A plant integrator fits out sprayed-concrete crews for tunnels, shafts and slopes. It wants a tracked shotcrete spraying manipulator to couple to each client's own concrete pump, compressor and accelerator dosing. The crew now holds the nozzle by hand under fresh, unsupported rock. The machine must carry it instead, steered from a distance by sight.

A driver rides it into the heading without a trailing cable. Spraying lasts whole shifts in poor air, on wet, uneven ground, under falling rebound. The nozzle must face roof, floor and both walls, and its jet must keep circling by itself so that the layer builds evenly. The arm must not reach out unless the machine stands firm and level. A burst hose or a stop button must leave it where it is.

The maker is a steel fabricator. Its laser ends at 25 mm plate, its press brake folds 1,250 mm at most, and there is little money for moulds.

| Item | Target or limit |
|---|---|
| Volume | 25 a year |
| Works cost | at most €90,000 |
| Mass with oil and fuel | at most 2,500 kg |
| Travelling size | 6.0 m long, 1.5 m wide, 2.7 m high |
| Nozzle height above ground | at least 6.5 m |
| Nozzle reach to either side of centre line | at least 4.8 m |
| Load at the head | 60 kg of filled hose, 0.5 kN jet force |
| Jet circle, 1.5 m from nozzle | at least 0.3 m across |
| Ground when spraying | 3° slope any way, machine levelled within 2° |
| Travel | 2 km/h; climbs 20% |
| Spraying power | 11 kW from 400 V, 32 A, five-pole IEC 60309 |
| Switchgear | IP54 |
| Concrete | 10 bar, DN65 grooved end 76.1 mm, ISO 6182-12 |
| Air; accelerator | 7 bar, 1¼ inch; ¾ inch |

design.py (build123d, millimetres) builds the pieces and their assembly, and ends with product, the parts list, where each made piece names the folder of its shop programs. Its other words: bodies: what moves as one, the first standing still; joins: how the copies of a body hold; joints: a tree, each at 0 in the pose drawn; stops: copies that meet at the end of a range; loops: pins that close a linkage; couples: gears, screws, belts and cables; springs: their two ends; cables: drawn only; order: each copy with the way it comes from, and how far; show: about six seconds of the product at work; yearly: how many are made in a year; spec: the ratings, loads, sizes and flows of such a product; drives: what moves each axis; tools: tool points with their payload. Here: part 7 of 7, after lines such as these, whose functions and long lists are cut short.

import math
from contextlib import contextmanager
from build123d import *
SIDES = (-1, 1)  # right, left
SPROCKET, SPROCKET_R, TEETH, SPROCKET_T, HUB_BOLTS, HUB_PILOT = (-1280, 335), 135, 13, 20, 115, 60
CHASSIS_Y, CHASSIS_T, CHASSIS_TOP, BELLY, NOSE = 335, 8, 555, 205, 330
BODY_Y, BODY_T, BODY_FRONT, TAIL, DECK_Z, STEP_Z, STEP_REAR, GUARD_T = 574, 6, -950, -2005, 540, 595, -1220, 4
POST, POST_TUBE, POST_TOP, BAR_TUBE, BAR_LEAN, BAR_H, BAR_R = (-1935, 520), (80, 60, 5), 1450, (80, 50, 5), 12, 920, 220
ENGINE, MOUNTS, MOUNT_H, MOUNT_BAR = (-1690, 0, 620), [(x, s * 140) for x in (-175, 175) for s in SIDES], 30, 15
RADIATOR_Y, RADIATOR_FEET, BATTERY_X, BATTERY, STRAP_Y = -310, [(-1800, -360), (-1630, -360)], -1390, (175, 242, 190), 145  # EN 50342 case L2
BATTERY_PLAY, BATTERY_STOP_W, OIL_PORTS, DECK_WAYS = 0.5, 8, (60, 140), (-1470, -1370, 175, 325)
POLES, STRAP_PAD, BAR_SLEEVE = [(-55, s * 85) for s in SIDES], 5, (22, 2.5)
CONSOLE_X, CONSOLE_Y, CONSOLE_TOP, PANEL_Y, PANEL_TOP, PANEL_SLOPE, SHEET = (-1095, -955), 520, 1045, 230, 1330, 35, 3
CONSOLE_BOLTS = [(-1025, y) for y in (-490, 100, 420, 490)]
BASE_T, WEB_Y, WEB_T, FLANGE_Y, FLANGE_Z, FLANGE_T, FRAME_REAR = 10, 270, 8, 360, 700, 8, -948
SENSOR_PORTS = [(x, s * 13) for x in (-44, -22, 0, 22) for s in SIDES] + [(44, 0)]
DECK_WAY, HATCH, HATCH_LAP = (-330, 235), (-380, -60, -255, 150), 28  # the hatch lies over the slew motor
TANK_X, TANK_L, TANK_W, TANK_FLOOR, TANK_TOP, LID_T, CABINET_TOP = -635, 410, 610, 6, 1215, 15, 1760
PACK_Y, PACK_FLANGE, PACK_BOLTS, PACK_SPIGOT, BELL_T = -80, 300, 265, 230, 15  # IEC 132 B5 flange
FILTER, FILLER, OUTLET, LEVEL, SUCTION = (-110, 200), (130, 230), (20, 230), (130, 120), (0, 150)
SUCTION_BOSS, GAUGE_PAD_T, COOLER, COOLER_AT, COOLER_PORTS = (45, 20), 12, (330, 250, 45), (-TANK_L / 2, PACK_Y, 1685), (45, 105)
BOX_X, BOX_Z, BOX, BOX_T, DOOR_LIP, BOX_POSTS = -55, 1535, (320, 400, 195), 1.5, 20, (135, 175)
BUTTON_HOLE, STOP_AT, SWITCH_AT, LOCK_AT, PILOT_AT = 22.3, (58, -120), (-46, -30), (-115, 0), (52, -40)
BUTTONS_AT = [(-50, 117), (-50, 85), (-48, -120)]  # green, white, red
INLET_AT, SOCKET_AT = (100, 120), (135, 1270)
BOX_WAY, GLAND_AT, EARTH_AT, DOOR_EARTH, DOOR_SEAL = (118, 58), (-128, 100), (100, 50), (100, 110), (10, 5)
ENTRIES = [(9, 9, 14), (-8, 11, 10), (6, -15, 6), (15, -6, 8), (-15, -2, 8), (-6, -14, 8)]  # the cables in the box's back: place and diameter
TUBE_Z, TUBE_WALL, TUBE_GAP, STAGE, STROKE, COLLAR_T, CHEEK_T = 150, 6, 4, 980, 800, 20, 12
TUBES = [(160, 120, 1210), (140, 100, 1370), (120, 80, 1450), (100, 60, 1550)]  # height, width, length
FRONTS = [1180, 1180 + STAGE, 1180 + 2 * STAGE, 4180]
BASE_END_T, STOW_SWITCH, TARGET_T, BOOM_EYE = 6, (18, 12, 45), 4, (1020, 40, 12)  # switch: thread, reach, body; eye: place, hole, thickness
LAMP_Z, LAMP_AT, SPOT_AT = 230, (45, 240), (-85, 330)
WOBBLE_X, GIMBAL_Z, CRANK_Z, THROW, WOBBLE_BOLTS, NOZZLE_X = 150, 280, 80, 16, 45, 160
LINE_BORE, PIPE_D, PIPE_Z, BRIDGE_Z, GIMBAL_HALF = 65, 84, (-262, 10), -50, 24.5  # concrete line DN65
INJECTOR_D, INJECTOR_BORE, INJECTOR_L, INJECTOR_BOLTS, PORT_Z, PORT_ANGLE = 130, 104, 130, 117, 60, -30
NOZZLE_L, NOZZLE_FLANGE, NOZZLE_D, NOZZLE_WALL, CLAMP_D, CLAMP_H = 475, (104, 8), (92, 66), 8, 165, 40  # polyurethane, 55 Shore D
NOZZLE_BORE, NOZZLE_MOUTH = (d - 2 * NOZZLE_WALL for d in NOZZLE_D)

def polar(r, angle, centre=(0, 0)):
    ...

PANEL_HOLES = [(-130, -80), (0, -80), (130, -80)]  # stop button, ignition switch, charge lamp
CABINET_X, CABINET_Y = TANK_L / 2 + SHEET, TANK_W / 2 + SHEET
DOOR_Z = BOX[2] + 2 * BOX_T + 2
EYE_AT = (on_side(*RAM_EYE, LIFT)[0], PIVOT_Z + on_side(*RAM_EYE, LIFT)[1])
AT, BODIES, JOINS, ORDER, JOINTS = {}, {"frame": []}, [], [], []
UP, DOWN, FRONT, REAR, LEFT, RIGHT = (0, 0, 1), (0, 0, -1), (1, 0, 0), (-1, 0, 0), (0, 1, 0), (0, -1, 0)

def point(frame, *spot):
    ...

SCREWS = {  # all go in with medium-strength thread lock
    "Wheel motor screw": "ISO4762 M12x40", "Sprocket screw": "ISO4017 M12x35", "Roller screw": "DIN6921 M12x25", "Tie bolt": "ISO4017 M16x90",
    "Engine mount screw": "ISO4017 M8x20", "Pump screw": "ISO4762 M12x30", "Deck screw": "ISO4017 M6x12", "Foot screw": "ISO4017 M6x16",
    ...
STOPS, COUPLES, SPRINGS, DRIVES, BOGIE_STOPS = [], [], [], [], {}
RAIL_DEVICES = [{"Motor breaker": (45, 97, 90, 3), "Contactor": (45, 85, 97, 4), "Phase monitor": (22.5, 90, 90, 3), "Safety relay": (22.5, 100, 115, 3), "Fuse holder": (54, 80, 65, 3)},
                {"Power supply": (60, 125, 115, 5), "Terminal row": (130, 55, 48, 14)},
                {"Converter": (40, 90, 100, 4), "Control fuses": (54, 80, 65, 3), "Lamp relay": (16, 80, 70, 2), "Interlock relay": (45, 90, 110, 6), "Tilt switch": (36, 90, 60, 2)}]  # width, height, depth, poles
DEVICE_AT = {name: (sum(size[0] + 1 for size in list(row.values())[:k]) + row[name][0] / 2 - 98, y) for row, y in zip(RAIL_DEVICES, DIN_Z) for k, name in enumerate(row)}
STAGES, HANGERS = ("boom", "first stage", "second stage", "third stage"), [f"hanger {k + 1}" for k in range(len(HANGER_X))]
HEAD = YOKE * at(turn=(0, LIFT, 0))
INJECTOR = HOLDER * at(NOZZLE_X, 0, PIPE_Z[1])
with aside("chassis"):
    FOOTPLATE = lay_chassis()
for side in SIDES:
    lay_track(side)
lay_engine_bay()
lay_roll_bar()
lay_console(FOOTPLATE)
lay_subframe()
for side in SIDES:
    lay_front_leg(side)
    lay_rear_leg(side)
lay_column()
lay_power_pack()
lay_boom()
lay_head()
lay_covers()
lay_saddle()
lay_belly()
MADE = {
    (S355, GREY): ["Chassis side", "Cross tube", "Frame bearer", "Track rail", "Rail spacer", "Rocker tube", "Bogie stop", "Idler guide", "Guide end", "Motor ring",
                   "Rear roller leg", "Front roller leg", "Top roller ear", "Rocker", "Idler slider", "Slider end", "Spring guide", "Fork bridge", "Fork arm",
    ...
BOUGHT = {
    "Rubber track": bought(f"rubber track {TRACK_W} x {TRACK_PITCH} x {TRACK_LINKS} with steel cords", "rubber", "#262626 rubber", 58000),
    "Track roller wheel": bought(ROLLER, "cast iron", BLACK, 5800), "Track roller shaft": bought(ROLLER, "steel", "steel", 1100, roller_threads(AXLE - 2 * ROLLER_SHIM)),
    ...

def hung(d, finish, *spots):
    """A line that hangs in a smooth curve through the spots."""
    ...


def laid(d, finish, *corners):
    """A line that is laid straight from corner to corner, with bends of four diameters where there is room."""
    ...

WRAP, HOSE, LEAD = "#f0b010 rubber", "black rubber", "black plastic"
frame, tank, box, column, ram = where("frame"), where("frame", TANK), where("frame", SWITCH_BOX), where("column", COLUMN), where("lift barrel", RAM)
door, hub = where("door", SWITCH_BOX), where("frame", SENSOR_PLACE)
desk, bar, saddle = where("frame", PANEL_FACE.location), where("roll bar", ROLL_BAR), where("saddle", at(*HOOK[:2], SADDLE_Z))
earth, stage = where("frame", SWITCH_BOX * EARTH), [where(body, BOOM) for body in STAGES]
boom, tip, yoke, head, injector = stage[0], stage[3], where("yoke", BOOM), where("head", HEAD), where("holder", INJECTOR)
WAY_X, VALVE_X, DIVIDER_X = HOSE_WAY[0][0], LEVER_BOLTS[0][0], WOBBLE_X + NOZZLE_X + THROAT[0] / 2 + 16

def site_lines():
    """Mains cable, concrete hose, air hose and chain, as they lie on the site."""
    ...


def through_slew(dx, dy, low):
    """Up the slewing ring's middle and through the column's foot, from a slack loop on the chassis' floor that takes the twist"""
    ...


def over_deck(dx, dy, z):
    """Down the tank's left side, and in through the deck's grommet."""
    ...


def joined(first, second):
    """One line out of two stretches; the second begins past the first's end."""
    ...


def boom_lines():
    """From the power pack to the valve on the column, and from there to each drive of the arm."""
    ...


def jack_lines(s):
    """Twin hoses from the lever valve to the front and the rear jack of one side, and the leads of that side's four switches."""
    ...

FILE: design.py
def carrier_lines():
    """Under the hood and in the chassis"""
    x, _, z = ENGINE
    starter, post, pump = frame(x + 180, 90, z + 75), (POST[0] - 20, POST[1]), x + 55
    cooler, (cooler_in, cooler_out) = x + 210, [DECK_Z + high for high in OIL_PORTS]
    minus, plus = [(BATTERY_X + u - 22, v) for u, v in POLES]
    down = lambda dx, y, low, y0: [frame(VALVE_X + dx, y0, PANEL_TOP), frame(VALVE_X + dx, y0, 1150), frame(WAY_X + dx, y, 950), frame(WAY_X + dx, y, low)]
    return [
        *[laid(22, HOSE, frame(pump, 355 - 45 * s, z + 10 - 25 * s), frame(-1440 - 10 * s, 265 - 25 * s, z + 10 - 25 * s), frame(-1440 - 10 * s, 265 - 25 * s, 470), frame(-1440, -s * 10, SPROCKET[1] + 15 * s),
               frame(SPROCKET[0], -s * 10, SPROCKET[1] + 15 * s), frame(SPROCKET[0], s * (CHASSIS_Y + CHASSIS_T / 2 - 215), SPROCKET[1] + 15 * s)) for s in SIDES],
        laid(26, HOSE, tank(*SUCTION, FLANGE_Z - SUCTION_BOSS[1] - 40), tank(*SUCTION, 490), frame(-1150, 110, 490), frame(-1395, 205, 470), frame(-1395, 300, z + 60), frame(pump, 300, z + 60)),
        laid(20, HOSE, *down(-15, 280, 450, 25), frame(-1395, 300, 450), frame(-1395, 300, z - 20), frame(pump, 430, z - 20)),
        laid(20, HOSE, *down(12, 252, 410, -50), frame(-1130, 150, 410), frame(-1130, -215, 450), frame(-1430, -205, 450), frame(-1430, -205, cooler_in), frame(-1430, RADIATOR_Y, cooler_in), frame(cooler, RADIATOR_Y, cooler_in)),
        laid(14, HOSE, frame(pump, 345, z + 62), frame(-1425, 318, z + 62), frame(-1425, 318, 505), frame(-1430, -205, 505)),  # the pumps' and motors' case oil joins it
        joined(laid(22, HOSE, frame(cooler, RADIATOR_Y, cooler_out), frame(-1395, RADIATOR_Y, cooler_out), frame(-1400, -275, 470), frame(-700, -190, 495), frame(-420, 190, 520), frame(DECK_WAY[0] - 14, DECK_WAY[1], 700), frame(DECK_WAY[0] - 14, DECK_WAY[1], 860)),
               hung(22, HOSE, frame(DECK_WAY[0] - 14, DECK_WAY[1], 900, UP), frame(-410, 330, 1020), tank(60, 335, 1120), tank(-50, 335, 1270), tank(-90, 250, 1345), tank(-135, 110, 1355), tank(-125, 45, 1300), tank(FILTER[0], FILTER[1] - 62, TANK_TOP + 40, LEFT))),
        laid(8, HOSE, frame(WAY_X, CONSOLE_BOLTS[1][1] - 25, 640), frame(WAY_X - 15, 165, 640), frame(WAY_X - 15, 165, 490), frame(x + 250, 165, 490), frame(x + 112, 60, 490), frame(x + 112, 60, z - 90)),
        hung(30, HOSE, frame(x - 45, RADIATOR_Y + 30, DECK_Z + 388, LEFT), frame(x - 30, -160, z + 305, LEFT)),
        hung(30, HOSE, frame(x + 100, RADIATOR_Y + 25, DECK_Z + 80, LEFT), frame(x + 90, -190, z, LEFT)),
        laid(10, "red plastic", frame(*plus, DECK_Z + 204), frame(*plus, DECK_Z + 250), frame(x + 140, 120, DECK_Z + 250), frame(x + 140, 120, z + 113)),
        laid(10, LEAD, frame(*minus, DECK_Z + 204), frame(*minus, DECK_Z + 250), frame(x + 185, -25, DECK_Z + 250), frame(x + 185, -25, z + 40), frame(x + 130, -25, z + 40)),
        hung(6, "red plastic", frame(x + 135, -70, z + 175, LEFT), frame(x + 150, 50, z + 115, DOWN)),
        laid(10, LEAD, desk(*PANEL_HOLES[1], -45), desk(*PANEL_HOLES[1], -85), frame(-985, 120, 1100), frame(WAY_X - 15, 240, 900), frame(WAY_X - 15, 240, 500), frame(-1455, 200, 500), frame(-1455, 200, z + 75), starter),
        *[hung(4, LEAD, desk(u, v + 6, -45, DOWN), desk(u / 2, v + 30, -65), desk(math.copysign(7, u), v + 5, -45, UP)) for u, v in PANEL_HOLES[::2]],
        laid(5, "red plastic", frame(plus[0] + 43, plus[1] + 25, DECK_Z + 215), frame(plus[0] + 43, 185, DECK_Z + 215), frame(plus[0] + 43, 185, 512), frame(WAY_X - 25, 225, 512),
             frame(WAY_X - 25, 225, 900), frame(-995, 105, 1100), desk(PANEL_HOLES[1][0], PANEL_HOLES[1][1] - 8, -70), desk(PANEL_HOLES[1][0], PANEL_HOLES[1][1] - 8, -45)),
        laid(6, LEAD, frame(x - 112, 100, z - 90), frame(x - 112, 100, 440), frame(x - 112, 220, 440), frame(x - 20, 300, 440), frame(x - 20, 400, 440), frame(*POST, 440), frame(*POST, 1300),
             frame(*post, 1400), bar(-24, POST[1], 10), bar(-24, POST[1], BAR_H - BAR_R), *[bar(0, *polar(BAR_R, a, (POST[1] - BAR_R, BAR_H - BAR_R))) for a in (30, 60, 90)], bar(0, 0, BAR_H), bar(0, 0, BAR_H - 60), bar(70, 58, BAR_H - 60)),
        hung(26, LEAD, bar(0, -240, BAR_H - 20, DOWN), bar(30, -240, BAR_H - 200)),  # the socket lead for a beacon
    ]


def terminal(name, pole, side):
    """A screw terminal of a device on the rail: its mouth, and a point above it."""
    w, h, depth, poles = next(row[name] for row in RAIL_DEVICES if name in row)
    x, y = DEVICE_AT[name][0] + w * ((pole + 0.5) / poles - 0.5), DEVICE_AT[name][1] + side * h * 0.38
    return [box(x, y, BOX_T + depth * 0.7), box(x, y, WIRE_Z)]


def off_door(k, start):
    """From the back of a device on the door, through loop k of those that hang beside the hinges."""
    z, (near, far) = WIRE_Z - 10 + 5 * k, DOOR_LOOP
    return [*start, door(far, -20, z), door(far, -50, z), box(far, -180, z), box(near, -180, z), box(near, -60, min(z, WIRE_Z))]


def contact(k, spot):
    return off_door(k, [door(*spot, DOOR_Z - 44), door(*spot, WIRE_Z + 5)])


WIRE_Z, DOOR_LOOP = 135, (108, 146)


def box_lines():
    """The wiring of the switch box, and what leaves it"""
    inlet, (u, v) = [box(BOX[0] / 2, INLET_AT[1], INLET_AT[0]), box(120, INLET_AT[1], INLET_AT[0]), box(110, 40, WIRE_Z)], BOX_WAY
    wire = lambda d, finish, a, b: laid(d, finish, *a, *b[::-1])

    def out(k, name, pole, side, *beyond):
        du, dv, d = ENTRIES[k]
        return laid(d, LEAD, *terminal(name, pole, side), box(u + du, v + dv, WIRE_Z - 25), box(u + du, v + dv, -4 * d - 10), *beyond)

    z, blue, green, (earth_x, earth_y) = BOX_Z + v, "blue plastic", "green plastic", DOOR_EARTH
    under = lambda dx: [column(-70, 75 + dx, -1000), column(-130 + dx, -20, -930), column(-170 + dx, -100, -850)]
    return [
        wire(6, LEAD, inlet, contact(0, (SWITCH_AT[0] + 5, SWITCH_AT[1]))),
        wire(4, green, [box(BOX[0] / 2, INLET_AT[1] - 10, INLET_AT[0]), box(125, INLET_AT[1] - 10, INLET_AT[0]), box(125, 0, WIRE_Z)], terminal("Terminal row", 13, 1)),
        wire(4, green, terminal("Terminal row", 13, -1), [earth(0, 22, 3), earth(0, WIRE_Z - EARTH_AT[1], 3)]),
        wire(4, green, terminal("Terminal row", 12, -1), off_door(7, [door(earth_x, earth_y - 24, DOOR_Z - 5.5), door(earth_x, earth_y - 50, DOOR_Z - 5.5)])),
        wire(6, LEAD, contact(1, (SWITCH_AT[0] - 5, SWITCH_AT[1])), terminal("Motor breaker", 1, -1)),
        *[wire(d, finish, terminal(*start), terminal(*end)) for d, finish, start, end in (
            (6, LEAD, ("Motor breaker", 1, 1), ("Contactor", 1, 1)), (4, LEAD, ("Motor breaker", 0, 1), ("Fuse holder", 0, 1)),
            (4, LEAD, ("Fuse holder", 0, -1), ("Phase monitor", 1, -1)), (4, LEAD, ("Fuse holder", 1, -1), ("Power supply", 4, 1)),
            (5, blue, ("Power supply", 3, -1), ("Control fuses", 0, 1)), (4, blue, ("Terminal row", 7, -1), ("Converter", 0, 1)), (4, blue, ("Converter", 3, 1), ("Control fuses", 2, 1)),
            (5, blue, ("Control fuses", 0, -1), ("Lamp relay", 0, -1)), (4, blue, ("Control fuses", 1, -1), ("Terminal row", 1, -1)), (3, blue, ("Control fuses", 2, -1), ("Terminal row", 2, -1)),
            (3, blue, ("Terminal row", 2, 1), ("Safety relay", 0, -1)), (3, blue, ("Safety relay", 1, 1), ("Interlock relay", 0, 1)), (3, blue, ("Interlock relay", 1, 1), ("Contactor", 3, 1)),
            (3, blue, ("Tilt switch", 0, -1), ("Interlock relay", 5, -1)), (3, blue, ("Interlock relay", 2, 1), ("Terminal row", 10, -1)), (3, blue, ("Terminal row", 5, -1), ("Lamp relay", 0, 1)),
            (3, blue, ("Phase monitor", 0, 1), ("Contactor", 3, -1)))],
        wire(4, blue, contact(2, STOP_AT), terminal("Safety relay", 2, -1)),
        *[wire(3, blue, contact(k, spot), terminal("Terminal row", pole, side)) for k, spot, pole, side in zip(range(3, 7), (*BUTTONS_AT, PILOT_AT), (3, 4, 4, 6), (1, 1, -1, 1))],
        out(0, "Contactor", 1, -1, tank(170, -230, z + 8), tank(170, PACK_Y + 140, 1390), tank(60, PACK_Y + 140, 1390)),
        joined(out(1, "Terminal row", 11, 1, tank(-195, -255, z + 11), *over_deck(12, 10, 1400)),
               hung(10, LEAD, frame(-310, 190, 640), *through_slew(10, 4, 300), *under(0), column(-180, -110, -760, UP), column(-180, -110, -710, UP))),
        out(2, "Terminal row", 9, 1, tank(185, -274, z - 30), tank(185, LEVEL[1], 1330), tank(*LEVEL, 1330), tank(*LEVEL, TANK_TOP + 55)),
        out(3, "Terminal row", 12, 1, tank(SOCKET_AT[0], -260, 1420), tank(SOCKET_AT[0], -260, SOCKET_AT[1]), tank(SOCKET_AT[0], -CABINET_Y, SOCKET_AT[1])),
        joined(out(4, "Lamp relay", 1, 1, tank(-195, -262, z - 2), *over_deck(15, -2, 1388)),
               hung(8, LEAD, frame(-300, 175, 640), *through_slew(6, -8, 285), *under(14), *lamp_feed())),
        out(5, "Interlock relay", 4, 1, tank(-195, -266, z - 14), *over_deck(10, -14, 1376), frame(-310, 170, 630), hub(*SENSOR_PORTS[-1], 130), hub(*SENSOR_PORTS[-1], 32)),
        laid(8, LEAD, *terminal("Terminal row", 8, -1), box(GLAND_AT[0], -70, WIRE_Z), box(GLAND_AT[0], -120, GLAND_AT[1]), box(GLAND_AT[0], -270, GLAND_AT[1]), frame(-900, -350, 1240), frame(-930, 130, 1240),
             desk(*PANEL_HOLES[0], -100), desk(*PANEL_HOLES[0], -45)),
    ]


def lamp_feed():
    """Up the column to the left floodlight, with a bight that pays out as the boom is lowered."""
    (x, y), z = LAMP_AT, LAMP_Z + 150
    return [column(-100, -95, -760), column(-100, -95, -460), column(-85, -60, -380), column(-85, 0, -200), column(-220, 40, -100), boom(-270, 140, 330), boom(x - 130, y - 20, z + 20), boom(x - 85, y - 20, z + 20, FRONT)]


def lamp_lines():
    """From the receiver to the valve's coils and the stow switch, and from lamp to lamp."""
    (x, y), (spot_x, spot_y), z, stow = LAMP_AT, SPOT_AT, LAMP_Z + 150, FRONTS[0] - TUBES[0][2] - BASE_END_T - STOW_SWITCH[2]
    return [
        laid(8, LEAD, column(-180, -75, -710), column(-180, -75, -830), column(-195, 160, -830), column(-195, 160, -695)),
        hung(5, LEAD, column(-152, -110, -510, FRONT), column(-115, -100, -460), column(-100, -70, -380), column(-105, -20, -250), column(-270, -10, -190), boom(stow - 170, 0, TUBE_Z + 10), boom(stow, 0, TUBE_Z, FRONT)),
        hung(8, LEAD, boom(x - 85, y - 40, z + 40, REAR), boom(-80, 0, z), boom(x - 85, 40 - y, z + 40, FRONT)),
        *[hung(6, LEAD, boom(x - 85, s * (y + 30), z, REAR), boom(spot_x - 70, s * spot_y, LAMP_Z + 20, DOWN), boom(spot_x - 40, s * spot_y, LAMP_Z - 70, FRONT)) for s in SIDES],
    ]


CABLES = [*site_lines(), *boom_lines(), *jack_lines(-1), *jack_lines(1), *carrier_lines(), *box_lines(), *lamp_lines()]
MOUTH = point(INJECTOR, 0, 0, INJECTOR_L + NOZZLE_L - 5)

product = {
    "name": "Tracked shotcrete spraying manipulator",
    "yearly": 25,
    "pieces": {**{name: {"folder": name.lower().replace(" ", "_"), "material": material, "finish": finish} for (material, finish), names in MADE.items() for name in names},
               **{name: {"bought": size} for name, size in SCREWS.items()}, **BOUGHT},
    "bodies": BODIES,
    "joins": JOINS,
    "joints": JOINTS,
    "stops": STOPS,
    "loops": [{"between": ["lift rod", "boom"], "at": [EYE_AT[0], 0, EYE_AT[1]], "axis": LEFT},
              {"between": ["holder", "crank"], "type": "ball", "at": point(HEAD, WOBBLE_X, THROW, CRANK_Z)}],
    "couples": COUPLES,
    "springs": SPRINGS,
    "drives": [  # each brake here is a holding valve, on the slewing drive with its worm
        {"joint": "slew", "by": ["Slewing drive motor-1", "Slewing drive ring-1"], "rated": 3500, "peak": 5000, "speed": 8, "brake": True},
        {"joint": "lift", "by": ["Lift cylinder barrel-1", "Lift cylinder rod-1"], "rated": 20000, "peak": 23000, "speed": 6, "brake": True},
        {"joint": "roll", "by": ["Roll actuator-1", "Roll actuator shaft-1"], "rated": 900, "peak": 980, "speed": 45, "brake": True},
        {"joint": "tilt", "by": ["Tilt actuator-1", "Tilt actuator shaft-1"], "rated": 750, "peak": 840, "speed": 45, "brake": True},
        {"joint": "wobble", "by": ["Wobble motor-1", "Wobble motor shaft-1"], "rated": 40, "peak": 55, "speed": 540},
        *DRIVES],
    "tools": [{"on": "Nozzle-1", "at": point(INJECTOR, 0, 0, INJECTOR_L + NOZZLE_L), "payload_kg": 60}],  # filled hoses; the interlock frees the telescope once the jacks have levelled the carrier within 2 degrees
    # 400 V 3~ 32 A, site mains: yellow cable, inlet, main switch, breaker, contactor, then a 4 x 4 mm2 cable to the 11 kW pump motor (22 A).
    #   The earth goes from the inlet to the terminal row, and from there to the studs of box and door, and in its cable to the motor.
    # 24 V 20 A, the power supply, through three fuses. 15 A: the lamp relay, which the receiver switches, and a 2 x 2.5 mm2 cable of their own to the four boom lamps (8.75 A).
    #   6 A: the receiver, whose drivers feed only the valve's coils (6 x 0.8 A). 2 A: safety and interlock relays, contactor coil, switches; unplugged, the converter feeds this and the receiver's radio from the battery.
    #   Level switch and remote socket have a cable each to the terminal row.
    # 12 V 55 Ah, battery and alternator: starter (25 mm2, 200 A fuse); ignition switch (15 A fuse), whose harness feeds charge lamp, roll bar lamp and, in the console's cable, the converter.
    # The stop buttons on door and console, and the remote's, all open the safety relay. Its three contacts drop the contactor, the valve's coils and, by the console's cable,
    #   the diesel's solenoid, which must be fed for it to run: both pumps stop, the holding valves lock boom and jacks, and the spring brakes the tracks.
    # The interlock relay reads four leg switches and four jack switches (by the sensor box), the tilt switch, and the stow switch (by the receiver's cable).
    #   Its first contact lets the contactor close only with the boom stowed, or once it has found all legs out, all jacks bearing and the carrier level; until then the receiver bars telescoping out.
    #   It latches that finding, also over a power cut, from when the boom leaves its stow until it is back, for slewing unloads the far jack.
    #   A leg or tilt signal that is lost meanwhile bars all but drawing in, and leaves the pump running.
    #   Its second lets the diesel, and so tracks and jacks, run only with the boom stowed.
    # 190 bar, 40 L/min, boom pump: yellow bundles to the boom valve, and twin hoses from it to slew, lift, telescopes, roll, tilt and wobble; back through cooler and filter.
    # 190 bar, travel pump on the diesel: twin hoses to each wheel motor with its brake release and case drain, and through the lever valve to the four jacks;
    #   the valve's return and the case oil go back through the radiator's oil cooler to the filter's second inlet.
    "cables": CABLES,
    "order": ORDER,
    "show": [{"move": {"lift": -22, "slew": 35, "tilt": -35, "wobble": 360}, "seconds": 1.5},
             {"move": {"telescope 1": -500, "telescope 2": -500, "telescope 3": -500, **dict.fromkeys(HANGERS[1:], 40), "roll": 70, "wobble": 720}, "seconds": 1.5},
             {"move": {"slew": -35, "lift": 15, "roll": -70, "tilt": 20, "wobble": 1080}, "seconds": 2},
             {"move": {"slew": 0, "lift": 0, "roll": 0, "tilt": 0, "telescope 1": 0, "telescope 2": 0, "telescope 3": 0, **dict.fromkeys(HANGERS[1:], 0), "wobble": 1440}, "seconds": 2}],
    "spec": {"grams": 2250000, "volts": 400, "watts": 11000, "ip": 54, "use": "vehicle, outdoor, wet",
             "flows": [{"of": "concrete", "bar": 10, "in": point(INJECTOR, 0, 0, PIPE_Z[0] - PIPE_Z[1]), "out": MOUTH, "bore": NOZZLE_MOUTH - 1},
                       {"of": "air", "bar": 7, "in": point(INJECTOR, *polar(INJECTOR_D / 2 + 10, PORT_ANGLE), PORT_Z), "out": MOUTH, "bore": 7}]},
}
